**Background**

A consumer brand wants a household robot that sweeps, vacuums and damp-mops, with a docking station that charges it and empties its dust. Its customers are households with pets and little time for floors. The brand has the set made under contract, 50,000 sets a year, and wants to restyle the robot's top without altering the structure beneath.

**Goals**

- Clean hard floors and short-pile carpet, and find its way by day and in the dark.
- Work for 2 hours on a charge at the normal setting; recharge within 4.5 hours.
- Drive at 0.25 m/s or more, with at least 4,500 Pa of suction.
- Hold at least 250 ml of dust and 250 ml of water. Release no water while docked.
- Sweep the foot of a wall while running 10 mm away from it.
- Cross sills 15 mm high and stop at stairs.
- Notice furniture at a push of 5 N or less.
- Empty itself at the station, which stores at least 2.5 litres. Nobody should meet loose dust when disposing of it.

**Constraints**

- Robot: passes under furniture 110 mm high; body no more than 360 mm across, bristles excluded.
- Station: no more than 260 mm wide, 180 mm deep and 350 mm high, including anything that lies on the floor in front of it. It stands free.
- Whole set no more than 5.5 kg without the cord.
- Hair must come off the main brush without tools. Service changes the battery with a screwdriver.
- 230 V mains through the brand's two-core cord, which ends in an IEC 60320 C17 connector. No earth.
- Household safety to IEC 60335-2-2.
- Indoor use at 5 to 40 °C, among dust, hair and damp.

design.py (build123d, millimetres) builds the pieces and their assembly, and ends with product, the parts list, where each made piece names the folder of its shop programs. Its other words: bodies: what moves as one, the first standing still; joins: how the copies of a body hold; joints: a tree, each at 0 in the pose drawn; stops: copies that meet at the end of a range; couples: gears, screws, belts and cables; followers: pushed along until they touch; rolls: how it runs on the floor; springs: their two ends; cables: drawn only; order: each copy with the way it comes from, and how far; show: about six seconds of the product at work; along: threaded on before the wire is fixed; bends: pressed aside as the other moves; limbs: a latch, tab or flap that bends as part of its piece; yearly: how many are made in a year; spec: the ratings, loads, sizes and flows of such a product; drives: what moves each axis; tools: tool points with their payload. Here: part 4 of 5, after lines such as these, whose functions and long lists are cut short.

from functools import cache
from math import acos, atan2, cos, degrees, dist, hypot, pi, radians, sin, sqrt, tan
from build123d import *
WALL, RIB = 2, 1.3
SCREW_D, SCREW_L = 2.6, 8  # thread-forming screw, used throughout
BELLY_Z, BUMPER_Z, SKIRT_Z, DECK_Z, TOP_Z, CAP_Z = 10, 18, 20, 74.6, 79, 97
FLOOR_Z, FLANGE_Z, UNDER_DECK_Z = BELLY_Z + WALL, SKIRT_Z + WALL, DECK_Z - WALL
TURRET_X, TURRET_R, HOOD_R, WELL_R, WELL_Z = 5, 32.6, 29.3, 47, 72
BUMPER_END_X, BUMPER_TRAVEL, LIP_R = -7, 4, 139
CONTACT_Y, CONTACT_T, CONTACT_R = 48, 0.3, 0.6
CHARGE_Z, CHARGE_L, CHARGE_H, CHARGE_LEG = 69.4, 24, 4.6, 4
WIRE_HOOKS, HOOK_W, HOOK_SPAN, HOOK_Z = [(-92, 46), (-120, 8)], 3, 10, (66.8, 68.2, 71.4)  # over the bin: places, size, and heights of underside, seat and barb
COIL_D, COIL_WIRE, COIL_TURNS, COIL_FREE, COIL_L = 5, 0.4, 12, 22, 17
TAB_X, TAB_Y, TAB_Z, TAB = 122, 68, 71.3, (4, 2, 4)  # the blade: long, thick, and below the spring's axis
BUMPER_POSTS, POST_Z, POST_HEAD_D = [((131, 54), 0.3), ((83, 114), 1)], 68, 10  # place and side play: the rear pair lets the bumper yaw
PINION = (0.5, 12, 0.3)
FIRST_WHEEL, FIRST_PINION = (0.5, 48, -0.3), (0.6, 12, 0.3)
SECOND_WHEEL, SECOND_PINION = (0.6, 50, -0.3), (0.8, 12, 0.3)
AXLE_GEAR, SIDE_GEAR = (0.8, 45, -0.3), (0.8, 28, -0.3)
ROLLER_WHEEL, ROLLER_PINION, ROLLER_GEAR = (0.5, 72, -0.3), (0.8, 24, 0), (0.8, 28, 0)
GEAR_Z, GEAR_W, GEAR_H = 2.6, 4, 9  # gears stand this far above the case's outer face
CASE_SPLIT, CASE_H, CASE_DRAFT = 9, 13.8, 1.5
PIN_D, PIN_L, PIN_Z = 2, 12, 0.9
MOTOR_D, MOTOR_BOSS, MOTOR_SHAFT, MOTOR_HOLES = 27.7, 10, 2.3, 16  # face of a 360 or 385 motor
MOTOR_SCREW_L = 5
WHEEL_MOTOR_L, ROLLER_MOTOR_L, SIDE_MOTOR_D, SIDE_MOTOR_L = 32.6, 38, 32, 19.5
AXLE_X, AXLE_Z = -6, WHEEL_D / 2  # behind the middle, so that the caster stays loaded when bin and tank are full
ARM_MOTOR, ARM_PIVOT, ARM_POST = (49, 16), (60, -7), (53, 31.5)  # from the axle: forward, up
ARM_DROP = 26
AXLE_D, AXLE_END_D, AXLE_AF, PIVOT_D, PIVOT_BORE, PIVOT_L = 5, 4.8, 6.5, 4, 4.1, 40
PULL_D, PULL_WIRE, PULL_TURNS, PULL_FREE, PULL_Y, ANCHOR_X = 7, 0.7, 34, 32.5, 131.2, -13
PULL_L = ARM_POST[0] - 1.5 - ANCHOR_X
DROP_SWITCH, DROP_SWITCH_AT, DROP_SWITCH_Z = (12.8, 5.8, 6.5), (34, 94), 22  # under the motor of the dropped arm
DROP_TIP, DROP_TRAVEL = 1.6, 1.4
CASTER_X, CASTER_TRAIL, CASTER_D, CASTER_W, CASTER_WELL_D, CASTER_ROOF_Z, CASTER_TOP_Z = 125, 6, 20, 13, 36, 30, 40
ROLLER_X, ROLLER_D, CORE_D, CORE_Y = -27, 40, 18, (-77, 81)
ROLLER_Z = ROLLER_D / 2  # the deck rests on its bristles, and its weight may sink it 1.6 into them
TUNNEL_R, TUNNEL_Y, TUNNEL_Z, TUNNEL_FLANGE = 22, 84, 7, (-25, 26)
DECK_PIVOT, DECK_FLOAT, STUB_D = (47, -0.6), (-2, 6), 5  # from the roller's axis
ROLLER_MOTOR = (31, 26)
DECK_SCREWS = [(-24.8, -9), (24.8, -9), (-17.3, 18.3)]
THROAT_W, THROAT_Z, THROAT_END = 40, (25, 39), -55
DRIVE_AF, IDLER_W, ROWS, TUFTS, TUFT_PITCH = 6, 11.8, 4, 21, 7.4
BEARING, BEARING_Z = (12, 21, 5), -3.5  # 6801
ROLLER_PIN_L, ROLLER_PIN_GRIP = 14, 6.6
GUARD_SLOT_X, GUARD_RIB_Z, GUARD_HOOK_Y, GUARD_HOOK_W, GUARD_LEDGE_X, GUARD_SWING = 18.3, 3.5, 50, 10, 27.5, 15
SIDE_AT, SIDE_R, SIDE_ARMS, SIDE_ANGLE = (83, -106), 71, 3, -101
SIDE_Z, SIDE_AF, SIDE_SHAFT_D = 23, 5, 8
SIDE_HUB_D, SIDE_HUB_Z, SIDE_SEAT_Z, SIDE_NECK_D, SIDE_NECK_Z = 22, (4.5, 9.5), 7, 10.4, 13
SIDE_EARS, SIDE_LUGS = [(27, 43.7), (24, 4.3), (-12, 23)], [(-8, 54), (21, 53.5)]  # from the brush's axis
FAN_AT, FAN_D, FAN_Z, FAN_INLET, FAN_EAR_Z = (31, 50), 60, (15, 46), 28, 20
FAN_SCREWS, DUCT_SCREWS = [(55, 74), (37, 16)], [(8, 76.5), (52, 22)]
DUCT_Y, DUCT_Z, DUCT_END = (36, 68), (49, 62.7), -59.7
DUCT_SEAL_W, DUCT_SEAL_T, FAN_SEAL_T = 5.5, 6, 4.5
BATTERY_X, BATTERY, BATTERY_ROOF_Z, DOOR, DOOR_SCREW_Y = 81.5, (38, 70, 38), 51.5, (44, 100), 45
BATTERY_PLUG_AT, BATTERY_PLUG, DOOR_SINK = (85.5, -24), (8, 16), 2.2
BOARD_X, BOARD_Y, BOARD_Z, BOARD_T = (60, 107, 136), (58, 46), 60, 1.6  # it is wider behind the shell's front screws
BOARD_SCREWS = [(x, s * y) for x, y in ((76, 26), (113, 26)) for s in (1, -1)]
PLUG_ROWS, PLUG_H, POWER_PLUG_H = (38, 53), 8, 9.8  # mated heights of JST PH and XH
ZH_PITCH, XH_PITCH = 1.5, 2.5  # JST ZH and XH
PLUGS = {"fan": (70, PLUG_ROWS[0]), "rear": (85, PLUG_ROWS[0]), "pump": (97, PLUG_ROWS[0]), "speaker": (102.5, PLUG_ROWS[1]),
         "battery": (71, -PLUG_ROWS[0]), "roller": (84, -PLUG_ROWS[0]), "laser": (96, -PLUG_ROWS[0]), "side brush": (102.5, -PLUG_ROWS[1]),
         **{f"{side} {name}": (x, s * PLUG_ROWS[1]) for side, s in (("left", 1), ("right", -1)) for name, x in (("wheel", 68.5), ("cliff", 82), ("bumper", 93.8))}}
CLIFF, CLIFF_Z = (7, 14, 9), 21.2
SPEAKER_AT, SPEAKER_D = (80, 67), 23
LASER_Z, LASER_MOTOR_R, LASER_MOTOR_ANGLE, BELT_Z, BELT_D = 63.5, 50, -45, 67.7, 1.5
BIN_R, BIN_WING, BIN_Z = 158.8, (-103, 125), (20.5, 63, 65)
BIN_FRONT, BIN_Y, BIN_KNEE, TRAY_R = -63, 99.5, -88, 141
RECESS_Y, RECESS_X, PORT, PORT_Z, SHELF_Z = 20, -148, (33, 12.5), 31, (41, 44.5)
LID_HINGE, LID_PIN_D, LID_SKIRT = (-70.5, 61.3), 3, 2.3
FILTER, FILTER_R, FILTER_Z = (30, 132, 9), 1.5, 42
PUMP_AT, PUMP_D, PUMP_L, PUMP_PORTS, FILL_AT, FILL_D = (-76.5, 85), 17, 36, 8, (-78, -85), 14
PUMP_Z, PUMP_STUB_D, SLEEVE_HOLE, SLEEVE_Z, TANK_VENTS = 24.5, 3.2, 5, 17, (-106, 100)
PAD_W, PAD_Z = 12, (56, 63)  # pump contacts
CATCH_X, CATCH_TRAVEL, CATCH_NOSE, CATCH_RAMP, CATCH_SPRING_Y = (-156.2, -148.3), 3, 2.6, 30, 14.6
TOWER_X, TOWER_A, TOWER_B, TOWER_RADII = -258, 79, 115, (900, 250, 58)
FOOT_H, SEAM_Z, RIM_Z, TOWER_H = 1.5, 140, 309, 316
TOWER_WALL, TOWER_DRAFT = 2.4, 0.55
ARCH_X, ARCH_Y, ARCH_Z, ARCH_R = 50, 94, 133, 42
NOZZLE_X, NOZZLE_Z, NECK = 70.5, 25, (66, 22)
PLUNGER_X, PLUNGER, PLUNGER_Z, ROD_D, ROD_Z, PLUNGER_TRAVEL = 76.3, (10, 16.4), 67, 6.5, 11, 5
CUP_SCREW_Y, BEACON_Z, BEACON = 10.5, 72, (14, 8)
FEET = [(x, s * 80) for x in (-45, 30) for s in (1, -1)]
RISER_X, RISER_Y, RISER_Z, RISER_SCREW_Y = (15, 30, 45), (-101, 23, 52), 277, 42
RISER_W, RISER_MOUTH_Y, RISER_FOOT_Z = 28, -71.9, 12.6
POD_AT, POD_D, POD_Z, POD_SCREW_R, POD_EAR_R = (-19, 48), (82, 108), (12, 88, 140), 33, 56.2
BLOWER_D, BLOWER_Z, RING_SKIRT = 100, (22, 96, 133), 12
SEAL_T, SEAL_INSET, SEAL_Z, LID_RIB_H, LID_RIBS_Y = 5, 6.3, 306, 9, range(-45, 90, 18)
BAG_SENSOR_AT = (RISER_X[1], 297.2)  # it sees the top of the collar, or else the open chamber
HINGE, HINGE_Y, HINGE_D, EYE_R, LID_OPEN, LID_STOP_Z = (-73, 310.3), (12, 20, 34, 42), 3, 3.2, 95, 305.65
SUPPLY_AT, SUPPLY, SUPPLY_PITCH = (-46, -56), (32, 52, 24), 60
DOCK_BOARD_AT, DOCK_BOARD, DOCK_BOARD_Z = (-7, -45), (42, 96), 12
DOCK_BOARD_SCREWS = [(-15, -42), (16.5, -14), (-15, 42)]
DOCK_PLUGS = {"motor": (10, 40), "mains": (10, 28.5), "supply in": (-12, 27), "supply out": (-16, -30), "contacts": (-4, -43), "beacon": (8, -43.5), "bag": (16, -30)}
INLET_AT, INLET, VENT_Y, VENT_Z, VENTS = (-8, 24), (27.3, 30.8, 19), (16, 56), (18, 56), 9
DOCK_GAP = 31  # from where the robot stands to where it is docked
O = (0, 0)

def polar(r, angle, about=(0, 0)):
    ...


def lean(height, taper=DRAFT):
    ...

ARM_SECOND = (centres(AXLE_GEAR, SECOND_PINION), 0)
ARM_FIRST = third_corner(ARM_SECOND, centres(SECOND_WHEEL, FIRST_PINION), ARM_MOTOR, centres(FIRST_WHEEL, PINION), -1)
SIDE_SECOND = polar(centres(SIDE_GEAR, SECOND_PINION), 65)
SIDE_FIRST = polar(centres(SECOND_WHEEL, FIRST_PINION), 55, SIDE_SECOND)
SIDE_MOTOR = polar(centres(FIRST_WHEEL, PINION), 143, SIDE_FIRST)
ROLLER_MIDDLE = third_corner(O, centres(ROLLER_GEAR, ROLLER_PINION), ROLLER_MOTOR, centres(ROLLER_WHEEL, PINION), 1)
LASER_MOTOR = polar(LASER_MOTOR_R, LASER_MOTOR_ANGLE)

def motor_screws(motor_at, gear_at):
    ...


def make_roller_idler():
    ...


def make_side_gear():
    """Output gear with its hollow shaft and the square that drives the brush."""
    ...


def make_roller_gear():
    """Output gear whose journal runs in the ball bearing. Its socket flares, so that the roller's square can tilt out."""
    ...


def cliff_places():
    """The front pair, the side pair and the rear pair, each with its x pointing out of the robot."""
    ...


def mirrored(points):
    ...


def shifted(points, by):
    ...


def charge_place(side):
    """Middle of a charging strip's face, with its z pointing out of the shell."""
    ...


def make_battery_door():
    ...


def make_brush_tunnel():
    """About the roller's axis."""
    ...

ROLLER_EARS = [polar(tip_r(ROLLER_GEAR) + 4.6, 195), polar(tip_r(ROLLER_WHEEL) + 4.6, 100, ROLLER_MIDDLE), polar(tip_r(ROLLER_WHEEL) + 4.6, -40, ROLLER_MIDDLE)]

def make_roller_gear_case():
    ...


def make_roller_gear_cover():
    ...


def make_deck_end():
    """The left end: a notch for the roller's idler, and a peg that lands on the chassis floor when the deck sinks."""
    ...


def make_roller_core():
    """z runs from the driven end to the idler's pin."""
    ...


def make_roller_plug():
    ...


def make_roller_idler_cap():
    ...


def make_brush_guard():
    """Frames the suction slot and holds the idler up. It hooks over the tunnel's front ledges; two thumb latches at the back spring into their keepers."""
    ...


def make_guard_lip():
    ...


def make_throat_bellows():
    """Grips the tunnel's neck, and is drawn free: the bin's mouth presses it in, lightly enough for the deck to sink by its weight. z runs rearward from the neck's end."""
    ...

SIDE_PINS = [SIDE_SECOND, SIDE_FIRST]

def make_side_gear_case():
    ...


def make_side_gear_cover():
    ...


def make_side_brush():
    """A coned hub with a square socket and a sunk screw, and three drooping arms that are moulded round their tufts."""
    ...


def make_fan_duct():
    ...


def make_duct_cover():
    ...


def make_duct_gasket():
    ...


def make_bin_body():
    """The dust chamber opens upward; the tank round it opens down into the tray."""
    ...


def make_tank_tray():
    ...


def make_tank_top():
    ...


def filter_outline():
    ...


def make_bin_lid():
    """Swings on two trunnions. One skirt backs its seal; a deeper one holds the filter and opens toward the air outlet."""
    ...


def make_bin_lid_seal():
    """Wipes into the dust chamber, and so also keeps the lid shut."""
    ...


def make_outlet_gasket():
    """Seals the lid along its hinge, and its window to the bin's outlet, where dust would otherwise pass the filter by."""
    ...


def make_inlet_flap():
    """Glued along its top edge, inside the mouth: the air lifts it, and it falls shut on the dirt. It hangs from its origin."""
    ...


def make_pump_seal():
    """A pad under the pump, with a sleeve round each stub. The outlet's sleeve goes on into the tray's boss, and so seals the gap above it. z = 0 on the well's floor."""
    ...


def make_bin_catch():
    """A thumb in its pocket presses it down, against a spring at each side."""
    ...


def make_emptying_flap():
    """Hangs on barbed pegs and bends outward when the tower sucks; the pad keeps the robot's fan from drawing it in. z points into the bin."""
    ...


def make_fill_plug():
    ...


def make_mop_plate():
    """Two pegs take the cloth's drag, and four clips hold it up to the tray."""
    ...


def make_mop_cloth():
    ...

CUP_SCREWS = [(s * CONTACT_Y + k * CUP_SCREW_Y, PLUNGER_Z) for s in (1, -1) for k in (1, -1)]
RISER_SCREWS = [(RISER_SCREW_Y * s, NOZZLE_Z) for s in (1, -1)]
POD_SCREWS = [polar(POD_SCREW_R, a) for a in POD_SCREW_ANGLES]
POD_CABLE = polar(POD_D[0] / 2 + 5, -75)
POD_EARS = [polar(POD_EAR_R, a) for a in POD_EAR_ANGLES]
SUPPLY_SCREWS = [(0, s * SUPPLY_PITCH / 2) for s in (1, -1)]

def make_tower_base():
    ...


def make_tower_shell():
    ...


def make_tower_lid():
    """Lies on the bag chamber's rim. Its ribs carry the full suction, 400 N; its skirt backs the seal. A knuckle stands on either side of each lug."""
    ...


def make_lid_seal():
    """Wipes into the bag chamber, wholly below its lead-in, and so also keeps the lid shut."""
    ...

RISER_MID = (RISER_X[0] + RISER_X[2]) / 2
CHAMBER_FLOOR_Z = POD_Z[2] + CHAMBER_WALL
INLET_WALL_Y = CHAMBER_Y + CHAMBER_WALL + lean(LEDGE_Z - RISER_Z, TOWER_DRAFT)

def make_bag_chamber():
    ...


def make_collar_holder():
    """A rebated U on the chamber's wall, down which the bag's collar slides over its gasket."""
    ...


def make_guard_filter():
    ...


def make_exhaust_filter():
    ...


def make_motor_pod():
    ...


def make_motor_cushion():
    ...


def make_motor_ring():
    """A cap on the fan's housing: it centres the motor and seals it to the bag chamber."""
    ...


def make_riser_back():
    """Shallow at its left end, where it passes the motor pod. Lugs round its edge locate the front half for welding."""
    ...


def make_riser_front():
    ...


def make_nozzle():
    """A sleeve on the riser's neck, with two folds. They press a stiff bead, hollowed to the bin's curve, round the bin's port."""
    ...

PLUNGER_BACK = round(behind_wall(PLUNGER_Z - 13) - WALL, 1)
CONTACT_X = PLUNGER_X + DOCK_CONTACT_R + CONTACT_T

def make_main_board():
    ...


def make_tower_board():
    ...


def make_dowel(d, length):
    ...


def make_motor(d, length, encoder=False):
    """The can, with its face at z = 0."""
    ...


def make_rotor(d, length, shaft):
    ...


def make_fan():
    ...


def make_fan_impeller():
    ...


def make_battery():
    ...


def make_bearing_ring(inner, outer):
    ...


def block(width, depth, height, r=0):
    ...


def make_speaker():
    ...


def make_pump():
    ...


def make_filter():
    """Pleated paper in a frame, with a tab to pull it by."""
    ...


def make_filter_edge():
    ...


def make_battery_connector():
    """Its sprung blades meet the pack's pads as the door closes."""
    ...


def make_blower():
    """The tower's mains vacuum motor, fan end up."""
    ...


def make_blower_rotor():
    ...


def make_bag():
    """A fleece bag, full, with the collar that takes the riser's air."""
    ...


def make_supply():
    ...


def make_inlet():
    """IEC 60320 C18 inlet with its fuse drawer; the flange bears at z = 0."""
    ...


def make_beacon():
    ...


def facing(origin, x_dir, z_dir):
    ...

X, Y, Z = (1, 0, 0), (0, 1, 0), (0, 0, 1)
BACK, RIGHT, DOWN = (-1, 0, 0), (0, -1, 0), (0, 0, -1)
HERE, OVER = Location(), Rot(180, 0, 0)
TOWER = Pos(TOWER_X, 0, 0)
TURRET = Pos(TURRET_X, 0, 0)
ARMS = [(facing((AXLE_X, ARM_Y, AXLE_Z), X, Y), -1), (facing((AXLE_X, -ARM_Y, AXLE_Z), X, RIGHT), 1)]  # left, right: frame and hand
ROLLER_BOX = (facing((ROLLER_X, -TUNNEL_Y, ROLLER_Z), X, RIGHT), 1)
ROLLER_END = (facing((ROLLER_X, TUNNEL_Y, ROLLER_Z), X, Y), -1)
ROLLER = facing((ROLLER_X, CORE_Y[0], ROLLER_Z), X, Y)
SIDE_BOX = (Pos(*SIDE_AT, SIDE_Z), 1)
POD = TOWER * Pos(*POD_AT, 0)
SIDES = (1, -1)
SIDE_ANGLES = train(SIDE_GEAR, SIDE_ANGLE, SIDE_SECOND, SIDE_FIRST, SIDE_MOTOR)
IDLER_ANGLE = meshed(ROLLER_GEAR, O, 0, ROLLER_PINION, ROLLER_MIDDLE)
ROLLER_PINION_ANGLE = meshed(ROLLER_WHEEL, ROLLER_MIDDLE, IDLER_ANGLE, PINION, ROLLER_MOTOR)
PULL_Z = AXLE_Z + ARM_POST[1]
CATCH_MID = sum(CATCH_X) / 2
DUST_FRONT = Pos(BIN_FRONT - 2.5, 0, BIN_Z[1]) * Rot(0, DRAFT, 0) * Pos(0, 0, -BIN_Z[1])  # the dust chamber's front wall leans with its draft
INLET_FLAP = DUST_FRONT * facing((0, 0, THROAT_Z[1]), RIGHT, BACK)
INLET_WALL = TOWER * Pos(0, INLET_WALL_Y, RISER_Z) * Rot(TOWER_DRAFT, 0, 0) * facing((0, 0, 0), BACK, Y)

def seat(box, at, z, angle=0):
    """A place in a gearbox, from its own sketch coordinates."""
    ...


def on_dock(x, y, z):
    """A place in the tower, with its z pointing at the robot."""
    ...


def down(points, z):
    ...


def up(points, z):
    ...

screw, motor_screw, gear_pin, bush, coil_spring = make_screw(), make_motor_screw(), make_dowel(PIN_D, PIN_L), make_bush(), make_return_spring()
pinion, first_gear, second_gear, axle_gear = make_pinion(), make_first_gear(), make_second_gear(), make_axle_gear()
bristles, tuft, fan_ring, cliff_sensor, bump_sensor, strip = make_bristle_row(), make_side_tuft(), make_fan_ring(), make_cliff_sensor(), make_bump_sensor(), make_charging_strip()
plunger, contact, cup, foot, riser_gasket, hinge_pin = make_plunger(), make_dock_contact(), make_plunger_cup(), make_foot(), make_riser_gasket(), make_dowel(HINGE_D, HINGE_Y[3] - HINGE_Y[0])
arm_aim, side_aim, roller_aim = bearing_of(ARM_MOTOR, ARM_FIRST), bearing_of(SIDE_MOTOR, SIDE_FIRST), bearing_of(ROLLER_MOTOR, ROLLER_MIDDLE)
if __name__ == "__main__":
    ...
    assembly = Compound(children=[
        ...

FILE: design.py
        facing((CASTER_X - CASTER_TRAIL, -10, CASTER_D / 2), X, Y) * make_dowel(3, 20),  # Caster pin-1
        Pos(ROLLER_X, 0, ROLLER_Z) * make_brush_tunnel(),  # Brush tunnel-1
        ROLLER_END[0] * make_deck_end(),  # Deck end-1
        ROLLER_BOX[0] * make_roller_gear_case(),  # Roller gear case-1
        ROLLER_BOX[0] * make_roller_gear_cover(),  # Roller gear cover-1
        *[seat(end, p, WALL) * screw for end in (ROLLER_END, ROLLER_BOX) for p in DECK_SCREWS],  # Deck screw
        *[seat(ROLLER_BOX, p, CASE_SPLIT + WALL) * screw for p in ROLLER_EARS],  # Roller cover screw
        seat(ROLLER_BOX, ROLLER_MOTOR, 0, roller_aim) * make_motor(MOTOR_D, ROLLER_MOTOR_L),  # Roller motor-1
        seat(ROLLER_BOX, ROLLER_MOTOR, 0) * make_rotor(MOTOR_D, ROLLER_MOTOR_L, 11.4),  # Roller motor rotor-1
        *[seat(ROLLER_BOX, p, WALL) * motor_screw for p in motor_screws(ROLLER_MOTOR, ROLLER_MIDDLE)],  # Motor screw
        seat(ROLLER_BOX, ROLLER_MOTOR, GEAR_Z + GEAR_H - GEAR_W - 0.5, ROLLER_PINION_ANGLE) * pinion,  # Pinion
        seat(ROLLER_BOX, ROLLER_MIDDLE, GEAR_Z, IDLER_ANGLE) * make_roller_idler(),  # Roller idler gear-1
        seat(ROLLER_BOX, ROLLER_MIDDLE, PIN_Z) * gear_pin,  # Gear pin
        seat(ROLLER_BOX, O, BEARING_Z) * make_bearing_ring(15.3, BEARING[1]),  # Roller bearing outer ring-1
        seat(ROLLER_BOX, O, BEARING_Z) * make_bearing_ring(BEARING[0], 14.9),  # Roller bearing inner ring-1
        seat(ROLLER_BOX, O, GEAR_Z) * make_roller_gear(),  # Roller gear-1
        ROLLER * make_roller_core(),  # Roller core-1
        ROLLER * Pos(0, 0, CORE_Y[1] - CORE_Y[0] - ROLLER_PIN_GRIP) * make_dowel(AXLE_D, ROLLER_PIN_L),  # Roller pin-1
        ROLLER * make_roller_plug(),  # Roller plug-1
        *[ROLLER * Pos(0, 0, (-1) ** k * TUFT_PITCH / 4) * Rot(0, 0, 360 * (k + 0.5) / ROWS) * bristles for k in range(ROWS)],  # Bristle row
        ROLLER * Pos(0, 0, CORE_Y[1] - CORE_Y[0] + 0.2) * make_roller_idler_cap(),  # Roller end cap-1
        ROLLER * Pos(0, 0, CORE_Y[1] - CORE_Y[0] + 0.2) * bush,  # Bush
        Pos(ROLLER_X, 0, ROLLER_Z) * make_brush_guard(),  # Brush guard-1
        facing((ROLLER_X - GUARD_SLOT_X, sum(CORE_Y) / 2, TUNNEL_Z / 2), Y, X) * make_guard_lip(),  # Guard lip-1
        facing((THROAT_END, 0, sum(THROAT_Z) / 2), Y, BACK) * make_throat_bellows(),  # Throat bellows-1
        SIDE_BOX[0] * make_side_gear_case(),  # Side gear case-1
        SIDE_BOX[0] * make_side_gear_cover(),  # Side gear cover-1
        *[seat(SIDE_BOX, p, CASE_SPLIT + WALL) * screw for p in SIDE_EARS],  # Side cover screw
        *[seat(SIDE_BOX, p, WALL) * screw for p in SIDE_LUGS],  # Side case screw
        seat(SIDE_BOX, SIDE_MOTOR, CASE_H, side_aim) * OVER * make_motor(SIDE_MOTOR_D, SIDE_MOTOR_L),  # Side brush motor-1
        seat(SIDE_BOX, SIDE_MOTOR, CASE_H) * OVER * make_rotor(SIDE_MOTOR_D, SIDE_MOTOR_L, CASE_H - GEAR_Z),  # Side brush motor rotor-1
        *[seat(SIDE_BOX, p, CASE_H - WALL) * OVER * motor_screw for p in motor_screws(SIDE_MOTOR, SIDE_FIRST)],  # Motor screw
        seat(SIDE_BOX, SIDE_MOTOR, GEAR_Z, SIDE_ANGLES[2]) * pinion,  # Pinion
        seat(SIDE_BOX, SIDE_FIRST, GEAR_Z, SIDE_ANGLES[1]) * first_gear,  # First gear
        seat(SIDE_BOX, SIDE_SECOND, GEAR_Z, SIDE_ANGLES[0]) * second_gear,  # Second gear
        *[seat(SIDE_BOX, p, PIN_Z) * gear_pin for p in SIDE_PINS],  # Gear pin
        seat(SIDE_BOX, O, GEAR_Z, SIDE_ANGLE) * make_side_gear(),  # Side brush gear-1
        seat(SIDE_BOX, O, -SIDE_Z, SIDE_ANGLE) * make_side_brush(),  # Side brush-1
        *[seat(SIDE_BOX, O, -SIDE_Z, SIDE_ANGLE + 360 * k / SIDE_ARMS) * tuft for k in range(SIDE_ARMS)],  # Side tuft
        Pos(*SIDE_AT, SIDE_SEAT_Z) * OVER * screw,  # Side brush screw-1
        Pos(*FAN_AT, 0) * make_fan(),  # Suction fan-1
        Pos(*FAN_AT, 0) * make_fan_impeller(),  # Suction fan impeller-1
        *[Pos(*FAN_AT, z) * fan_ring for z in (FLOOR_Z, DUCT_Z[0] - FAN_SEAL_T)],  # Fan ring
        *[place * screw for place in down(FAN_SCREWS, FAN_EAR_Z + WALL)],  # Fan screw
        HERE * make_fan_duct(),  # Fan duct-1
        HERE * make_duct_cover(),  # Duct cover-1
        facing((DUCT_END, sum(DUCT_Y) / 2, (sum(DUCT_Z) + WALL) / 2), Y, BACK) * make_duct_gasket(),  # Duct gasket-1
        *[place * screw for place in down(DUCT_SCREWS, DUCT_Z[0] + WALL)],  # Duct screw
        Pos(BATTERY_X, 0, FLOOR_Z + 1 + BATTERY[2] / 2) * make_battery(),  # Battery-1
        Pos(*BATTERY_PLUG_AT, BATTERY_ROOF_Z) * make_battery_connector(),  # Battery connector-1
        Pos(BATTERY_X, 0, BELLY_Z) * make_battery_door(),  # Battery door-1
        *[place * screw for place in up(mirrored([(BATTERY_X, DOOR_SCREW_Y)]), BELLY_Z + DOOR_SINK)],  # Door screw
        Pos(0, 0, BOARD_Z) * make_main_board(),  # Main board-1
        *[place * screw for place in down(BOARD_SCREWS, BOARD_Z + BOARD_T)],  # Board screw
        *[place * Pos(0, 0, CLIFF_Z) * cliff_sensor for place in cliff_places()],  # Cliff sensor
        Pos(*SPEAKER_AT, FLOOR_Z) * make_speaker(),  # Speaker-1
        Pos(BIN_FRONT + 2.3, PUMP_AT[1], PAD_Z[0]) * block(5, PAD_W, 7),  # Pump contact pins-1
        HERE * make_bin_body(),  # Bin body-1
        HERE * make_tank_tray(),  # Tank tray-1
        HERE * make_tank_top(),  # Tank top-1
        HERE * make_bin_lid(),  # Bin lid-1
        Pos(*filter_outline().center()) * Pos(0, 0, FILTER_Z) * make_filter(),  # Pleated filter-1
        Pos(*filter_outline().center()) * Pos(0, 0, FILTER_Z) * make_filter_edge(),  # Filter edge-1
        Pos(0, 0, BIN_Z[1] - 3) * make_bin_lid_seal(),  # Bin lid seal-1
        DUST_FRONT * facing((-2, 0, 0), Y, X) * make_outlet_gasket(),  # Outlet gasket-1
        HERE * make_bin_catch(),  # Bin catch-1
        *[Pos(CATCH_MID, s * CATCH_SPRING_Y, SHELF_Z[1]) * coil_spring for s in SIDES],  # Catch spring
        INLET_FLAP * make_inlet_flap(),  # Inlet flap-1
        facing((RECESS_X, 0, 0), Y, X) * make_emptying_flap(),  # Emptying flap-1
        Pos(*FILL_AT, BIN_Z[2]) * make_fill_plug(),  # Fill plug-1
        Pos(*PUMP_AT, BIN_Z[0] + WALL) * make_pump_seal(),  # Pump seal-1
        Pos(*PUMP_AT, PUMP_Z) * make_pump(),  # Water pump-1
        Pos(BIN_FRONT - 1.5, PUMP_AT[1], PAD_Z[0]) * block(2.6, PAD_W, 7),  # Pump contact pads-1
        HERE * make_mop_plate(),  # Mop plate-1
        HERE * make_mop_cloth(),  # Mop cloth-1
        TOWER * make_tower_base(),  # Tower base-1
        TOWER * make_tower_shell(),  # Tower shell-1
        TOWER * make_tower_lid(),  # Tower lid-1
        *[TOWER * facing((HINGE[0], s * HINGE_Y[0], HINGE[1]), X, (0, s, 0)) * hinge_pin for s in SIDES],  # Hinge pin
        TOWER * Pos(0, 0, SEAL_Z) * make_lid_seal(),  # Lid seal-1
        *[TOWER * place * foot for place in down(FEET, FOOT_H)],  # Tower foot
        *[on_dock(PLUNGER_BACK, s * CONTACT_Y, PLUNGER_Z) * plunger for s in SIDES],  # Plunger
        *[on_dock(CONTACT_X, s * CONTACT_Y, PLUNGER_Z) * Rot(0, 0, 90) * contact for s in SIDES],  # Dock contact
        *[on_dock(PLUNGER_BACK + WALL, s * CONTACT_Y, PLUNGER_Z) * cup for s in SIDES],  # Plunger cup
        *[on_dock(PLUNGER_BACK - PLUNGER_TRAVEL, s * CONTACT_Y, PLUNGER_Z) * coil_spring for s in SIDES],  # Plunger spring
        *[on_dock(ARCH_X, *p) * screw for p in CUP_SCREWS],  # Cup screw
        TOWER * make_riser_front(),  # Riser front-1
        TOWER * make_riser_back(),  # Riser back-1
        *[on_dock(ARCH_X, *p) * screw for p in RISER_SCREWS],  # Riser screw
        TOWER * facing((RISER_MID, RISER_MOUTH_Y, RISER_Z), X, Y) * riser_gasket,  # Riser gasket-1
        on_dock(ARCH_X, 0, NOZZLE_Z) * make_nozzle(),  # Nozzle-1
        on_dock(ARCH_X, 0, BEACON_Z) * make_beacon(),  # Beacon-1
        POD * make_motor_pod(),  # Motor pod-1
        *[POD * place * screw for place in down(POD_SCREWS, POD_Z[0] + WALL)],  # Pod screw
        POD * Pos(0, 0, POD_Z[0] + WALL) * make_motor_cushion(),  # Motor cushion-1
        POD * make_blower(),  # Tower motor-1
        POD * make_blower_rotor(),  # Tower motor rotor-1
        POD * Pos(0, 0, BLOWER_Z[2]) * make_motor_ring(),  # Motor ring-1
        TOWER * make_bag_chamber(),  # Bag chamber-1
        *[POD * place * screw for place in down(POD_EARS, CHAMBER_FLOOR_Z)],  # Chamber screw
        INLET_WALL * Pos(-RISER_MID, 0) * make_collar_holder(),  # Collar holder-1
        INLET_WALL * Pos(-RISER_MID, 0) * riser_gasket,  # Riser gasket-2
        TOWER * facing((BAG_SENSOR_AT[0], INLET_WALL_Y - 0.3, BAG_SENSOR_AT[1]), Z, RIGHT) * cliff_sensor,  # Bag sensor-1
        POD * Pos(0, 0, CHAMBER_FLOOR_Z) * make_guard_filter(),  # Guard filter-1
        TOWER * make_bag(),  # Dust bag-1
        on_dock(-TOWER_A + 3.6, sum(VENT_Y) / 2, sum(VENT_Z) / 2) * make_exhaust_filter(),  # Exhaust filter-1
        TOWER * Pos(*SUPPLY_AT, DOCK_BOARD_Z) * make_supply(),  # Power supply-1
        *[TOWER * place * screw for place in down(shifted(SUPPLY_SCREWS, SUPPLY_AT), DOCK_BOARD_Z + WALL)],  # Supply screw
        TOWER * Pos(*DOCK_BOARD_AT, DOCK_BOARD_Z) * make_tower_board(),  # Tower board-1
        *[TOWER * place * screw for place in down(shifted(DOCK_BOARD_SCREWS, DOCK_BOARD_AT), DOCK_BOARD_Z + BOARD_T)],  # Tower board screw
        TOWER * facing((lean(SEAM_Z - INLET_AT[1] - INLET[1] / 2 - 2, TOWER_DRAFT) - TOWER_A, *INLET_AT), RIGHT, BACK) * make_inlet(),  # Mains inlet-1
    ])


# ======== The product ========


def n(name, *numbers):
    return [f"{name}-{k}" for k in numbers or (1,)]


def each(name, count):
    return n(name, *range(1, count + 1))


def ones(*names):
    return [f"{name}-1" for name in names]


def made(name, material, finish, **more):
    return {name: {"folder": name.lower().replace(" ", "_"), "material": material, "finish": finish, **more}}


def bought(name, what, finish, grams, **more):
    return {name: {"bought": what, "finish": finish, "grams": grams, **more}}


def motor(name, what, grams):
    tapped = [{"male": False, "d": 2.5, "pitch": 0.45, "from": [0, s * MOTOR_HOLES / 2, 0], "to": [0, s * MOTOR_HOLES / 2, -4]} for s in SIDES]
    return bought(name, what, "zinc steel", grams * 0.7, threads=tapped) | bought(name + " rotor", what, "steel", grams * 0.3)


def hinge(name, on, at, axis, **more):
    return {"name": name, "type": "hinge", "on": on, "moves": name, "at": list(at.position if isinstance(at, Location) else at), "axis": axis, **more}


def slide(name, on, at, axis, travel, **more):
    return {"name": name, "type": "slide", "on": on, "moves": name, "at": at, "axis": axis, "range": travel, **more}


def mesh(follows, drive, follower, driver, between):
    return {"follows": follows, "drive": drive, "ratio": -driver[1] / follower[1], "between": between}


def put(copies, way=None, travel=30, **more):
    return {"put": [copies] if isinstance(copies, str) else copies, **({"from": way, "travel": travel} if way else {}), **more}


def group(name, *steps):
    return {"group": name, "steps": list(steps)}


def joined(how, host, *copies):
    return [[copy, host, how] for copy in copies]


WHITE, GREY, BLACK, SMOKED = "#e4e4e4 plastic", "#a9a7ab plastic", "#17171a plastic", "#1d1922 plastic"
POM, NYLON = "acetal (POM)", "PA6"
LASER = "laser distance scanner, triangulation, 360 degrees, 5 V 0.4 A, with DC motor, round belt and optical encoder"
TOWER_MOTOR = "vacuum motor, universal, 230 V 650 W 30000 rpm 19 kPa, class II, with thermal cut-out and suppression"
FAN = "brushless blower motor 14.4 V 30 W 35000 rpm 5000 Pa with driver and Hall encoder"
DETECTOR = "subminiature plunger microswitch 30 V 0.1 A"
PANEL = "pleated E11 filter panel 133 x 31 x 9 with foam edge and pull tab"
SCREWS = ["Guard", "Shell", "Sensor", "Laser", "Arm", "Housing", "Deck", "Roller cover", "Side cover", "Side case", "Side brush", "Fan", "Duct", "Door", "Board", "Cup", "Riser", "Pod", "Chamber", "Supply", "Tower board"]

pieces = {
    **{k: v for name in ("Chassis", "Upper shell", "Bumper", "Button", "Turret guard", "Battery door") for k, v in made(name, "ABS", WHITE).items()},
    **{k: v for name in ("Left wheel housing", "Right wheel housing", "Left arm", "Right arm", "Left arm cover", "Right arm cover", "Wheel hub", "Side gear cover", "Fan duct", "Duct cover", "Plunger", "Plunger cup") for k, v in made(name, "ABS", BLACK).items()},
    **{k: v for name in ("Brush tunnel", "Deck end", "Roller gear case", "Roller gear cover", "Brush guard", "Rub strip", "Mop plate", "Collar holder") for k, v in made(name, "ABS", GREY).items()},
    **{k: v for name in ("Bin body", "Tank tray", "Tank top", "Bin lid") for k, v in made(name, "ABS", SMOKED).items()},
    **{k: v for name in ("Tower base", "Tower shell", "Tower lid") for k, v in made(name, "ABS V0", WHITE).items()},
    **{k: v for name in ("Bag chamber", "Motor pod", "Riser front", "Riser back") for k, v in made(name, "ABS V0", GREY).items()},
    **{k: v for name in ("Pinion", "Second gear", "Roller gear", "Roller end cap", "Caster fork", "Bin catch") for k, v in made(name, POM, "white plastic").items()},
    **{k: v for name in ("First gear", "Axle gear", "Side brush gear", "Roller idler gear", "Caster wheel") for k, v in made(name, NYLON, BLACK).items()},
    **{k: v for name in ("Fan ring", "Duct gasket", "Lid seal", "Riser gasket", "Bin lid seal", "Outlet gasket", "Guard filter", "Exhaust filter") for k, v in made(name, "foam", "dark grey foam").items()},
    **{k: v for name in ("Throat bellows", "Emptying flap", "Fill plug", "Pump seal", "Nozzle") for k, v in made(name, "silicone", "black rubber").items()},
    **{k: v for name in ("Motor cushion", "Motor ring", "Guard lip", "Inlet flap") for k, v in made(name, "rubber EPDM", "black rubber").items()},
    **made("Side gear case", POM, BLACK),
    **made("Top panel", "ABS", "#d6d6d8 plastic"),
    **made("Turret disc", "aluminium 5052-H32", "aluminium"),
    **made("Laser hood", "PC-ABS", "#f56a10 plastic"),
    **made("Rear window", "PC", BLACK),
    **made("Roller core", "ABS", "#f56a30 plastic"),
    **made("Roller plug", "ABS", BLACK),
    **made("Side brush", "TPU", "black rubber"),
    **made("Tyre", "TPE", "black rubber"),
    **made("Mop cloth", "felt", "#cfccd2 felt"),
    **made("Axle", "cold-heading steel C10C", "zinc steel"),
    **made("Caster stem", "cold-heading steel C10C", "zinc steel"),
    **made("Bush", "sintered bronze", "bronze"),
    **made("Charging strip", "phosphor bronze", "nickel", flexible=True),
    **made("Dock contact", "phosphor bronze", "nickel", flexible=True),
    **made("Arm spring", "spring steel", "steel"),
    **{name: {"folder": "return_spring", "material": "stainless steel 304", "finish": "stainless steel"} for name in ("Bumper spring", "Catch spring", "Plunger spring")},
    **made("Main board", "FR4", "green"),
    **made("Tower board", "FR4", "green"),
    **{f"{name} screw": {"bought": f"TAPPING {SCREW_D}x{SCREW_L}"} for name in SCREWS},
    **bought("Bumper screw", f"washer-head thread-forming screw {SCREW_D} x {SCREW_L}, head {POST_HEAD_D}", "zinc steel", 0.9, material="steel",
             threads=[{"male": True, "d": SCREW_D, "pitch": -1.17, "from": [0, 0, 0], "to": [0, 0, -SCREW_L]}]),
    "Motor screw": {"bought": f"ISO7045 M2.5x{MOTOR_SCREW_L}"},  # with a nylon locking patch
    "Gear pin": {"bought": f"ISO2338 {PIN_D}x{PIN_L}"},
    **bought("Hinge pin", f"grooved pin {HINGE_D} x {HINGE_Y[3] - HINGE_Y[0]}, ISO 8745", "steel", 1.7, material="steel"),
    "Roller pin": {"bought": f"ISO2338 {AXLE_D}x{ROLLER_PIN_L}"},
    "Roller bearing outer ring": {"bought": "BEARING 6801"},
    "Roller bearing inner ring": {"bought": "BEARING 6801"},
    **bought("Caster pin", "grooved pin 3 x 20, ISO 8745", "steel", 1.1, material="steel"),
    "Arm pivot pin": {"bought": f"ISO2338 {PIVOT_D}x{PIVOT_L}"},
    **motor("Wheel motor", "DC motor RS-360, 14.4 V 4 W 5300 rpm, with knurled shaft, 8-pole Hall encoder and suppression capacitors", 58),
    **motor("Roller motor", "DC motor RS-385, 14.4 V 12 W 8400 rpm, with knurled shaft and suppression capacitors", 75),
    **motor("Side brush motor", "flat DC motor 32 x 19.5, 14.4 V 1.5 W 5800 rpm, with knurled 2.3 shaft and suppression capacitors", 45),
    **bought("Suction fan", FAN, BLACK, 115),
    **bought("Suction fan impeller", FAN, "white plastic", 25),
    **bought("Laser scanner base", LASER, BLACK, 70),
    **bought("Laser scanner head", LASER, BLACK, 65),
    **bought("Laser motor", LASER, "zinc steel", 17),
    **bought("Laser motor pulley", LASER, "white plastic", 6),
    **bought("Laser belt", LASER, "black rubber", 1, material="rubber NBR"),
    **bought("Battery", "lithium-ion pack, four 18650 cells, 14.4 V 3.0 Ah, with protection board, thermistor and contact pads", "#1f5fc4 plastic", 200),
    **bought("Battery connector", "three-pole sprung battery connector 5 A", BLACK, 1.5),
    **bought("Cliff sensor", "infrared reflex cliff sensor 3.3 V", BLACK, 2),
    **bought("Bag sensor", "infrared reflex sensor 5 V", BLACK, 2),
    **bought("Bumper sensor", "slotted photo-interrupter 3.3 V", BLACK, 1.5),
    **bought("Wheel drop switch", DETECTOR, BLACK, 0.9),
    **bought("Wheel drop switch plunger", DETECTOR, "white plastic", 0.1),
    **bought("Docking receiver", "infrared receiver 38 kHz 3.3 V", BLACK, 0.5),
    **bought("Speaker", "loudspeaker 23 mm 32 ohm 0.5 W", BLACK, 5),
    **bought("Water pump", "micro diaphragm pump 5 V 0.5 W", "white plastic", 16),
    **bought("Pump contact pins", "two-pole spring-pin connector 1 A, stroke 2.5 mm, pressed 2 mm", BLACK, 1),
    **bought("Pump contact pads", "two-pole target connector 1 A", BLACK, 0.6),
    **bought("Pleated filter", PANEL, "white", 9, material="paper"),
    **bought("Filter edge", PANEL, "dark grey foam", 0.3, material="foam"),
    **bought("Bristle row", "nylon bristle strip, chevron tufts", BLACK, 3, material="PA6", flexible=True),
    **bought("Side tuft", "nylon bristle tuft", "#3a3a3c plastic", 0.2, material="PA6", flexible=True),
    **bought("Tower foot", "self-adhesive rubber foot 14 x 1.5", "black rubber", 0.3, material="rubber"),
    **bought("Tower motor", TOWER_MOTOR, "zinc steel", 620),
    **bought("Tower motor rotor", TOWER_MOTOR, "steel", 330),
    **bought("Dust bag", "fleece dust bag 3 l with collar", "white fabric", 28, material="fabric"),
    **bought("Power supply", "encapsulated power supply 230 V to 19 V 1 A, constant current and voltage, class II", BLACK, 75),
    **bought("Mains inlet", "IEC 60320 C18 snap-in inlet 250 V with time-lag fuse 4 A", BLACK, 12),
    **bought("Beacon", "snap-in infrared docking beacon 5 V, three baffled 940 nm LEDs of 20 mA with their resistors", BLACK, 2),
}

bodies = {
    "chassis": ["Chassis-1"],
    "bumper": [*ones("Bumper", "Rub strip"), *each("Bumper screw", 4)],
    "laser": ones("Laser scanner head", "Laser hood"),
    "laser motor": ones("Laser motor pulley"),
    "caster swivel": ones("Caster fork", "Caster stem", "Caster pin"),
    "caster wheel": ones("Caster wheel"),
    "brush deck": [*ones("Brush tunnel", "Deck end", "Roller gear case", "Roller gear cover", "Roller motor", "Roller end cap", "Brush guard", "Guard lip", "Throat bellows", "Roller bearing outer ring"),
                   *each("Deck screw", 6), *each("Roller cover screw", 3), *n("Motor screw", 5, 6), "Gear pin-5", "Bush-5"],
    "roller": [*ones("Roller core", "Roller plug", "Roller pin", "Roller gear", "Roller bearing inner ring"), *each("Bristle row", ROWS)],
    "roller idler": ones("Roller idler gear"),
    "roller rotor": ["Roller motor rotor-1", "Pinion-3"],
    "side brush": [*ones("Side brush gear", "Side brush", "Side brush screw"), *each("Side tuft", SIDE_ARMS)],
    "side second gear": ["Second gear-3"],
    "side first gear": ["First gear-3"],
    "side rotor": ["Side brush motor rotor-1", "Pinion-4"],
    "fan": ones("Suction fan impeller"),
    "bin": [*ones("Bin body", "Tank tray", "Tank top", "Emptying flap", "Inlet flap", "Fill plug", "Outlet gasket", "Pump seal", "Water pump", "Pump contact pads", "Mop plate", "Mop cloth"), *each("Catch spring", 2)],
    "bin lid": ones("Bin lid", "Bin lid seal", "Pleated filter", "Filter edge"),
    "bin catch": ones("Bin catch"),
    "tower": [*ones("Tower base", "Tower shell", "Riser front", "Riser back", "Bag sensor", "Nozzle", "Beacon", "Motor pod", "Motor cushion", "Tower motor", "Motor ring", "Bag chamber", "Collar holder",
                    "Guard filter", "Dust bag", "Exhaust filter", "Power supply", "Tower board", "Mains inlet"),
              *each("Tower foot", 4), *each("Riser gasket", 2), *each("Plunger cup", 2), *each("Plunger spring", 2), *each("Cup screw", 4), *each("Riser screw", 2), *each("Pod screw", 3), *each("Chamber screw", 3),
              *each("Supply screw", 2), *each("Tower board screw", 3)],
    "tower lid": [*ones("Tower lid", "Lid seal"), *each("Hinge pin", 2)],
    "tower fan": ones("Tower motor rotor"),
}

# Welds are ultrasonic; foams, feet, disc and rub strip come with their adhesive
joins = [
    *joined("glue", "Upper shell-1", "Top panel-1", "Rear window-1", *each("Docking receiver", 2)),  # the panel is on tape that peels off for service
    *joined("press", "Upper shell-1", "Button-1"),
    *joined("clamp", "Upper shell-1", *each("Charging strip", 2)),  # the sprung legs grip the bar between their slots
    *joined("glue", "Turret guard-1", "Turret disc-1"),
    *joined("glue", "Bumper-1", "Rub strip-1"),
    *joined("glue", "Laser scanner head-1", "Laser hood-1"),
    *joined("press", "Caster fork-1", "Caster stem-1", "Caster pin-1"),
    *joined("glue", "Chassis-1", *each("Cliff sensor", 6), *each("Wheel drop switch", 2), "Battery connector-1", "Speaker-1", "Pump contact pins-1", "Fan ring-1"),
    *joined("weld", "Fan duct-1", "Duct cover-1"),
    *joined("glue", "Fan duct-1", "Duct gasket-1", "Fan ring-2"),
    *joined("weld", "Roller core-1", "Roller plug-1"),
    *joined("press", "Roller core-1", "Roller pin-1"),
    *joined("press", "Roller gear-1", "Roller bearing inner ring-1"),
    *joined("glue", "Roller core-1", *each("Bristle row", ROWS)),
    *joined("press", "Roller end cap-1", "Bush-5"),
    *joined("snap", "Brush tunnel-1", "Brush guard-1"),
    *joined("glue", "Brush guard-1", "Guard lip-1"),
    *joined("press", "Brush tunnel-1", "Throat bellows-1"),
    *joined("press", "Roller motor rotor-1", "Pinion-3"),
    # every gear pin also lies in a blind seat of its cover
    *joined("press", "Roller gear case-1", "Gear pin-5", "Roller bearing outer ring-1"),
    *joined("press", "Side brush motor rotor-1", "Pinion-4"),
    *joined("press", "Side gear case-1", *n("Gear pin", 6, 7)),
    *joined("overmould", "Side brush-1", *each("Side tuft", SIDE_ARMS)),
    *joined("weld", "Bin body-1", "Tank tray-1", "Tank top-1"),
    *joined("snap", "Bin body-1", "Emptying flap-1"),
    *joined("glue", "Bin body-1", "Pump contact pads-1", "Outlet gasket-1", "Inlet flap-1"),
    *joined("press", "Bin body-1", "Pump seal-1"),
    *joined("glue", "Bin lid-1", "Bin lid seal-1"),
    *joined("press", "Tank top-1", "Fill plug-1"),
    *joined("press", "Bin lid-1", "Filter edge-1"),
    *joined("glue", "Pleated filter-1", "Filter edge-1"),
    *joined("snap", "Tank tray-1", "Mop plate-1"),
    *joined("glue", "Mop plate-1", "Mop cloth-1"),  # hook tape holds it, and it peels off for washing
    *joined("glue", "Tower base-1", *each("Tower foot", 4), "Exhaust filter-1"),
    *joined("snap", "Tower base-1", "Mains inlet-1", "Beacon-1"),
    *joined("weld", "Riser front-1", "Riser back-1"),
    *joined("glue", "Riser front-1", "Riser gasket-1"),
    *joined("press", "Riser front-1", "Nozzle-1"),
    *joined("glue", "Bag chamber-1", "Collar holder-1", "Riser gasket-2", "Bag sensor-1"),
    *joined("press", "Tower motor-1", "Motor ring-1"),
    *joined("press", "Bag chamber-1", "Guard filter-1"),
    *joined("rests", "Bag chamber-1", "Dust bag-1"),
    *joined("press", "Tower lid-1", *each("Hinge pin", 2)),
    *joined("glue", "Tower lid-1", "Lid seal-1"),
]

joints = [
    slide("bumper", "chassis", [TAB_X, 0, TAB_Z], BACK, [0, BUMPER_TRAVEL]),
    hinge("laser", "chassis", (TURRET_X, 0, BELT_Z), Z),
    hinge("laser motor", "chassis", TURRET * Pos(*LASER_MOTOR, BELT_Z), Z),
    hinge("caster swivel", "chassis", (CASTER_X, 0, CASTER_ROOF_Z), Z),
    hinge("caster wheel", "caster swivel", (CASTER_X - CASTER_TRAIL, 0, CASTER_D / 2), Y),
    hinge("brush deck", "chassis", (ROLLER_X + DECK_PIVOT[0], 0, ROLLER_Z + DECK_PIVOT[1]), Y, range=list(DECK_FLOAT), lifted=True, holds_by="load"),
    hinge("roller", "brush deck", (ROLLER_X, 0, ROLLER_Z), Y),
    hinge("roller idler", "brush deck", seat(ROLLER_BOX, ROLLER_MIDDLE, GEAR_H), Y),
    hinge("roller rotor", "brush deck", seat(ROLLER_BOX, ROLLER_MOTOR, 0), Y),
    hinge("side brush", "chassis", SIDE_BOX[0], Z),
    hinge("side second gear", "chassis", seat(SIDE_BOX, SIDE_SECOND, GEAR_H), Z),
    hinge("side first gear", "chassis", seat(SIDE_BOX, SIDE_FIRST, GEAR_H), Z),
    hinge("side rotor", "chassis", seat(SIDE_BOX, SIDE_MOTOR, CASE_H), Z),
    hinge("fan", "chassis", (*FAN_AT, sum(FAN_Z) / 2), Z),
    slide("bin", "chassis", [BIN_KNEE, 0, BIN_Z[0]], BACK, [0, 110], comes_out=True, after={"bin catch": CATCH_TRAVEL, "tower": 200}),
    slide("bin catch", "bin", [CATCH_MID, 0, BIN_Z[1]], DOWN, [0, CATCH_TRAVEL]),
    # a hand moves both lids; shut, the friction of their seals holds them, and the tower's stays open past its centre
    hinge("bin lid", "bin", (LID_HINGE[0], 0, LID_HINGE[1]), Y, range=[0, 90], holds_by="hand", after={"bin catch": CATCH_TRAVEL, "tower": 200, "bin": 110}),
    # the tower stands free on the floor
    slide("tower", "chassis", [TOWER_X + NOZZLE_X, 0, NOZZLE_Z], BACK, [-DOCK_GAP, 200], loose=True),
    hinge("tower lid", "tower", (TOWER_X + HINGE[0], 0, HINGE[1]), RIGHT, range=[0, LID_OPEN], holds_by="hand"),
    hinge("tower fan", "tower", POD * Pos(0, 0, BLOWER_Z[1]), Z),
]

couples = [
    mesh("roller idler", "roller", ROLLER_PINION, ROLLER_GEAR, ones("Roller idler gear", "Roller gear")),
    mesh("roller rotor", "roller idler", PINION, ROLLER_WHEEL, ["Pinion-3", "Roller idler gear-1"]),
    mesh("side second gear", "side brush", SECOND_PINION, SIDE_GEAR, ["Second gear-3", "Side brush gear-1"]),
    mesh("side first gear", "side second gear", FIRST_PINION, SECOND_WHEEL, ["First gear-3", "Second gear-3"]),
    mesh("side rotor", "side first gear", PINION, FIRST_WHEEL, ["Pinion-4", "First gear-3"]),
    {"follows": "laser motor", "drive": "laser", "between": ones("Laser motor pulley", "Laser scanner head"), "belt": "Laser belt-1"},
]

drives = [
    {"joint": "roller", "by": ones("Roller motor", "Roller motor rotor"), "rated": 0.05, "peak": 0.18, "speed": 7200},
    {"joint": "side brush", "by": ones("Side brush motor", "Side brush motor rotor"), "rated": 0.03, "peak": 0.12, "speed": 900},
    {"joint": "laser", "by": ones("Laser motor", "Laser motor pulley"), "rated": 0.004, "peak": 0.012, "speed": 1980},
    {"joint": "fan", "by": ones("Suction fan", "Suction fan impeller"), "rated": 0.0063, "peak": 0.0105, "speed": 210000},
    {"joint": "tower fan", "by": ones("Tower motor", "Tower motor rotor"), "rated": 0.15, "peak": 0.3, "speed": 180000},
]

stops = [
    {"joint": "bumper", "at": 0, "between": ones("Bumper", "Upper shell")},
    {"joint": "bumper", "at": BUMPER_TRAVEL, "between": ones("Bumper", "Upper shell")},
    {"joint": "brush deck", "at": DECK_FLOAT[0], "between": ones("Deck end", "Chassis")},
    {"joint": "brush deck", "at": DECK_FLOAT[1], "between": ones("Brush tunnel", "Fan duct")},
    {"joint": "bin catch", "at": 0, "between": ones("Bin catch", "Tank top")},
    {"joint": "bin catch", "at": CATCH_TRAVEL, "between": ones("Bin catch", "Bin body")},
    {"joint": "bin lid", "at": 0, "between": ones("Bin lid", "Bin body")},
    {"joint": "tower lid", "at": 0, "between": ones("Tower lid", "Bag chamber")},
    {"joint": "tower lid", "at": LID_OPEN, "between": ones("Tower lid", "Tower shell")},
]

springs = [{"copy": f"Catch spring-{k}", "from": ["bin", [CATCH_MID, y, SHELF_Z[1]]], "to": ["bin catch", [CATCH_MID, y, SHELF_Z[1] + COIL_L]]} for k, y in ((1, CATCH_SPRING_Y), (2, -CATCH_SPRING_Y))]
followers, wheel_steps = [], []

for k, (side, s, arm) in enumerate((("left", 1, ARMS[0]), ("right", -1, ARMS[1])), 1):
    case, cover, housing = (f"{side.title()} {name}-1" for name in ("arm", "arm cover", "wheel housing"))
    can, rotor, pinion_k, first, second, gear, axle_k, hub_k, tyre_k, pivot, pull, switch, feeler, plunger_k, contact_k = (f"{name}-{k}" for name in (
        "Wheel motor", "Wheel motor rotor", "Pinion", "First gear", "Second gear", "Axle gear", "Axle", "Wheel hub", "Tyre", "Arm pivot pin", "Arm spring", "Wheel drop switch", "Wheel drop switch plunger", "Plunger", "Dock contact"))
    pins, bushes, fixings, arm_screws = n("Gear pin", 2 * k - 1, 2 * k), n("Bush", 2 * k - 1, 2 * k), n("Motor screw", 2 * k - 1, 2 * k), n("Arm screw", 3 * k - 2, 3 * k - 1, 3 * k)
    outboard, inboard, pivot_at, spring_x = (0, s, 0), (0, -s, 0), seat(arm, ARM_PIVOT, 0), TOWER_X + PLUNGER_BACK - PLUNGER_TRAVEL
    bodies |= {f"{side} arm": [case, cover, can, *pins, *bushes, *fixings, *arm_screws], f"{side} wheel": [axle_k, gear, hub_k, tyre_k], f"{side} second gear": [second],
               f"{side} first gear": [first], f"{side} rotor": [rotor, pinion_k], f"{side} drop switch": [feeler], f"{side} contact": [plunger_k, contact_k]}
    joins += [*joined("press", case, *pins, bushes[0]), *joined("press", cover, bushes[1]), *joined("press", rotor, pinion_k), *joined("press", axle_k, gear, hub_k),
              *joined("overmould", tyre_k, hub_k), *joined("press", housing, pivot), *joined("clamp", plunger_k, contact_k)]
    joints += [hinge(f"{side} arm", "chassis", pivot_at, RIGHT, range=[0, ARM_DROP], lifted=True, holds_by="load"), hinge(f"{side} wheel", f"{side} arm", seat(arm, O, 0), Y),
               hinge(f"{side} second gear", f"{side} arm", seat(arm, ARM_SECOND, GEAR_H), Y), hinge(f"{side} first gear", f"{side} arm", seat(arm, ARM_FIRST, GEAR_H), Y),
               hinge(f"{side} rotor", f"{side} arm", seat(arm, ARM_MOTOR, 0), Y), slide(f"{side} contact", "tower", [TOWER_X + ARCH_X, s * CONTACT_Y, PLUNGER_Z], BACK, [0, PLUNGER_TRAVEL]),
               slide(f"{side} drop switch", "chassis", [DROP_SWITCH_AT[0], s * DROP_SWITCH_AT[1], DROP_SWITCH_Z + DROP_SWITCH[2]], DOWN, [0, DROP_TRAVEL])]
    couples += [mesh(f"{side} second gear", f"{side} wheel", SECOND_PINION, AXLE_GEAR, [second, gear]), mesh(f"{side} first gear", f"{side} second gear", FIRST_PINION, SECOND_WHEEL, [first, second]),
                mesh(f"{side} rotor", f"{side} first gear", PINION, FIRST_WHEEL, [pinion_k, first])]
    drives.insert(k - 1, {"joint": f"{side} wheel", "by": [can, rotor], "rated": 0.15, "peak": 0.5, "speed": 510})
    stops += [{"joint": f"{side} arm", "at": 0, "between": [case, housing]}, {"joint": f"{side} arm", "at": ARM_DROP, "between": [can, housing]},
              {"joint": f"{side} contact", "at": 0, "between": [plunger_k, "Tower base-1"]}, {"joint": f"{side} contact", "at": PLUNGER_TRAVEL, "between": [plunger_k, f"Plunger cup-{k}"]},
              *({"joint": f"{side} drop switch", "at": end, "between": [feeler, switch]} for end in (0, DROP_TRAVEL))]
    springs += [{"copy": pull, "from": ["chassis", [AXLE_X + ANCHOR_X, s * PULL_Y, PULL_Z]], "to": [f"{side} arm", [AXLE_X + ANCHOR_X + PULL_L, s * PULL_Y, PULL_Z]]},
                {"copy": f"Bumper spring-{k}", "from": ["chassis", [TAB_X - COIL_L, s * TAB_Y, TAB_Z]], "to": ["bumper", [TAB_X, s * TAB_Y, TAB_Z]]},
                {"copy": f"Plunger spring-{k}", "from": ["tower", [spring_x, s * CONTACT_Y, PLUNGER_Z]], "to": [f"{side} contact", [spring_x + COIL_L, s * CONTACT_Y, PLUNGER_Z]]}]
    followers += [{"joint": f"{side} contact", "between": [contact_k, f"Charging strip-{k}"], "toward": -1}, {"joint": f"{side} drop switch", "between": [feeler, can], "toward": -1}]
    wheel_steps += [
        group(f"{side} motor", put([can, rotor]), put(pinion_k, outboard)),
        group(f"{side} axle", put(axle_k), put(gear, outboard)),
        group(f"{side} cover", put(cover), put(bushes[1], inboard)),
        group(f"{side} wheel", put(hub_k), put(tyre_k, in_place="poured")),  # it is injection-moulded round the hub
        group(f"{side} arm", put(case), put([*pins, bushes[0]], outboard), put(f"@{side} motor", inboard), put(fixings, outboard), put(first, outboard), put(f"@{side} axle", outboard, 35),
              put(second, outboard), put(f"@{side} cover", outboard), put(arm_screws, outboard), put(f"@{side} wheel", inboard)),
        group(f"{side} module", put(housing), put(f"@{side} arm", DOWN, 70, turn={"at": list(pivot_at.position), "axis": RIGHT, "angle": ARM_DROP - 1}), put(pivot, inboard, 45), put(pull, Z)),
        group(f"{side} plunger", put(plunger_k), put(contact_k, X)),
    ]


def loom(d, colours, *way, pitch=None):
    """Wires that lie side by side, through points in order; a body's name among these says what carries the points that follow. They leave their plug a pitch apart."""
    body, through, wires, across = "chassis", [], [(colour, []) for colour in colours.split()], Vector(1, 0.1, 0)
    for step in way:
        if isinstance(step, str):
            body = step
        else:
            through.append([body, Vector(step) + Vector(TOWER_X if body == "tower" or "contact" in body else 0, 0, 0)])
    spacings = [pitch or d] * 2 + [d] * len(through)
    for (body, at), before, after, apart in zip(through, through[:1] + through, through[1:] + through[-1:], spacings):
        heading = (after[1] - before[1]).normalized()
        across = (across - heading * across.dot(heading)).normalized()
        for k, (_, points) in enumerate(wires):
            points.append([body, [round(v, 2) for v in at + across * apart * (k - (len(wires) - 1) / 2)], [round(v, 2) for v in heading]])
    return [{"d": d, "finish": f"{colour} plastic", "through": points} for colour, points in wires]


def plug(name, along=0):
    """Up out of a mated plug of the main board, and outward in an arch that has its room in the deck's hatch."""
    (x, y), top = PLUGS[name], BOARD_Z + BOARD_T
    crown, out = top + (POWER_PLUG_H if name in ("battery", "fan", "roller") else PLUG_H), 4.5 if y > 0 else -4.5
    return (x + along, y, top), (x + along, y, crown), (x + along, y + out, crown + 4.3), (x + along, y + 2 * out, crown)


def hooked(hook, aside):
    """Rearward through a wire hook under the deck, so far to the left of its middle."""
    x, y = WIRE_HOOKS[hook]
    return (x + HOOK_W, y + aside, LOOM_Z), (x - HOOK_W, y + aside, LOOM_Z)


def dock_plug(name, along=0):
    x, y = shifted([DOCK_PLUGS[name]], DOCK_BOARD_AT)[0]
    return (x + along, y, DOCK_BOARD_Z + BOARD_T), (x + along, y, DOCK_BOARD_Z + BOARD_T + 14)


# Rails
#   14.4 V, 4.5 A (5 A fuse): the pack, through a power latch that the start key sets and the controller holds; off, the pack gives under 0.1 mA. Wheels by two DRV8871 bridges (0.64 A each),
#     roller by a DRV8870 (1.8 A), side brush by a MOSFET; shunts tell a jam of either brush. Fan by its own driver (2.1 A).
#   5 V, 1 A: step-down converter, fed by the latched rail or by the dock. Laser scanner and its motor, pump and speaker, each by a MOSFET. The pump's contacts also tell that the bin is in.
#   3.3 V, 0.5 A: regulator. Controller, gyroscope, wheel encoders, drop switches, cliff and bumper sensors, two docking receivers. Lifting the robot stops all drives.
#   19 V, limited to 1 A: the tower's supply, through its charge switch and the contacts to the strips and a BQ24650 charger (16.8 V, 0.8 A, with the pack's thermistor),
#     which needs no controller; 5 V from it for the beacon's three beams and the bag sensor.
#   230 V, 3 A (4 A fuse in the inlet): the tower's supply, and its motor through a 16 A relay, which stays open without a bag, and a thermal cut-out. Class II, no earth;
#     the low-voltage leads run ahead of the riser's fin, and the mains leads behind it.
# The shell's leads are plugged in through the deck's hatches
LOOM_Z = 69.5  # looms run just under the deck
cables = [
    *loom(1.5, "red red yellow black black", *plug("battery"), (66, -46.5, 67), (56, -38.5, 67), (53.5, -27.5, 66.5), (55, -25, 57), (63.5, -24.5, 55.5), (71.5, -19.5, 55),
          (BATTERY_PLUG_AT[0] - BATTERY_PLUG[0] / 2, -20, 55.5), pitch=XH_PITCH),  # two wires for each pole share the current between the plug's 3 A contacts
    *loom(1.2, "red black blue yellow", *plug("fan"), (66, 48, 66.5), (57, 49, 64), (54.5, 50, 57), (62, 52, 52), (69, 54, 45), (66.5, 55, 39), (*polar(FAN_D / 2, 10, FAN_AT), 38)),
    *loom(0.9, "red black white", *plug("laser", -1.5 * ZH_PITCH), (89, -47, 65), (74, -45, 64), (64, -31, 65), (57, -16, 63.5), (52, -7, 59.5), (44, -2, 59), (TURRET_X + 31, 0, 59), pitch=ZH_PITCH),
    *loom(1, "red black", *plug("laser", 3), (93, -48, 63.5), (76, -48, 63), (63, -47, 63.5), (57.8, -43, 60), (57, -38, 55), (TURRET_X + LASER_MOTOR[0] + 12, LASER_MOTOR[1], 54)),
    *loom(1.3, "red black", *plug("roller"), (78, -48.5, 67), (65, -49, 68), (58.5, -54, 63), (54, -53, 51), (42, -36, 44), (22, -30, 45), "brush deck", (7, -38, 46), (ROLLER_X + ROLLER_MOTOR[0], ROLLER_MOTOR_L - TUNNEL_Y, ROLLER_Z + ROLLER_MOTOR[1])),
    *loom(1, "red black", *plug("side brush"), (99, -65, 63), (SIDE_AT[0] + SIDE_MOTOR[0] + 7, SIDE_AT[1] + SIDE_MOTOR[1], SIDE_Z + CASE_H + SIDE_MOTOR_L), pitch=2 * ZH_PITCH),
    *loom(0.9, "white black", *plug("speaker"), (99, 63, 58), (90, 65, 40), (82, 66, 26), (*SPEAKER_AT, FLOOR_Z + 6)),
    *loom(0.9, "blue black", *plug("pump"), (91, 47, 64), (72, 45, 63.5), (57, 50, 67), (48, 66, 68), (20, 76, 68), (-25, 82, 63), (-48, PUMP_AT[1], 59.5), (BIN_FRONT + 4.8, PUMP_AT[1], 59.5)),
    *loom(0.9, "blue black", "bin", (BIN_FRONT - 2.8, PUMP_AT[1], 59.5), (-68.5, PUMP_AT[1], 58.5), (PUMP_AT[0] + 5, PUMP_AT[1], 57)),
    *loom(1.4, "red", *plug("rear", -5), (75, 49, 66), (60, 52, 68), (45, 58, 68), (0, 61, 68), (-60, 58, LOOM_Z), *hooked(0, 3.6), (-120, 45, LOOM_Z), charge_place(1).from_local_coords((0, 0, -14)), charge_place(1).from_local_coords((0, 2.15, -CHARGE_LEG))),
    *loom(1.4, "black", *plug("rear", -3), (76, 47.5, 66), (60, 50, 68), (45, 56, 68), (0, 59, 68), (-30, 52, 66.2), (-60, 42, LOOM_Z), *hooked(0, -3.6), (-103, 34, LOOM_Z), (-109, 12, LOOM_Z),
          *hooked(1, -3.6), (-129, -4, LOOM_Z), (-130, -32, LOOM_Z), charge_place(-1).from_local_coords((0, 0, -14)), charge_place(-1).from_local_coords((0, 2.15, -CHARGE_LEG))),
    *loom(2.2, "brown blue", "tower", (INLET[2] + 1 - TOWER_A, *INLET_AT), (-48, -8, 27), (-36, -8, 39), (-16, -12, 50), (-1, -16, 42), *dock_plug("mains")[::-1]),
    *loom(2.2, "brown blue", "tower", *dock_plug("motor"), (1, -3, 50), (-5, 1, 72), (*shifted([POD_CABLE], POD_AT)[0], POD_Z[1] - 2), (*polar(45, -75, POD_AT), BLOWER_Z[1])),
    *loom(2, "brown blue", "tower", *dock_plug("supply in"), (-23, -24, 41), (-33, -33, 47), (-42, -37.5, 43), (-44, -38, DOCK_BOARD_Z + SUPPLY[2])),
    *loom(1.4, "red black", "tower", *dock_plug("supply out"), (-25, -75, 40), (-33, -75, 46), (-42, -75, 43), (-44, -75, DOCK_BOARD_Z + SUPPLY[2])),
    *loom(0.9, "red black white", "tower", *dock_plug("bag"), (8, -78, 70), (7, -82, 120), (7, -85, 180), (9, -87, 280), (14, -87, BAG_SENSOR_AT[1] - 2), (24, -85, BAG_SENSOR_AT[1]),
          (BAG_SENSOR_AT[0] - 1, -80, BAG_SENSOR_AT[1]), (BAG_SENSOR_AT[0], INLET_WALL_Y - 0.3 - CLIFF[2], BAG_SENSOR_AT[1])),
    *loom(0.9, "white yellow orange red", "tower", *dock_plug("beacon"), (3, -82, 52), (14, -71, 68), (28, -68, BEACON_Z), (34, -56, BEACON_Z), (33.5, -14, BEACON_Z), (35, -3, BEACON_Z), (ARCH_X - 10, 0, BEACON_Z)),
]
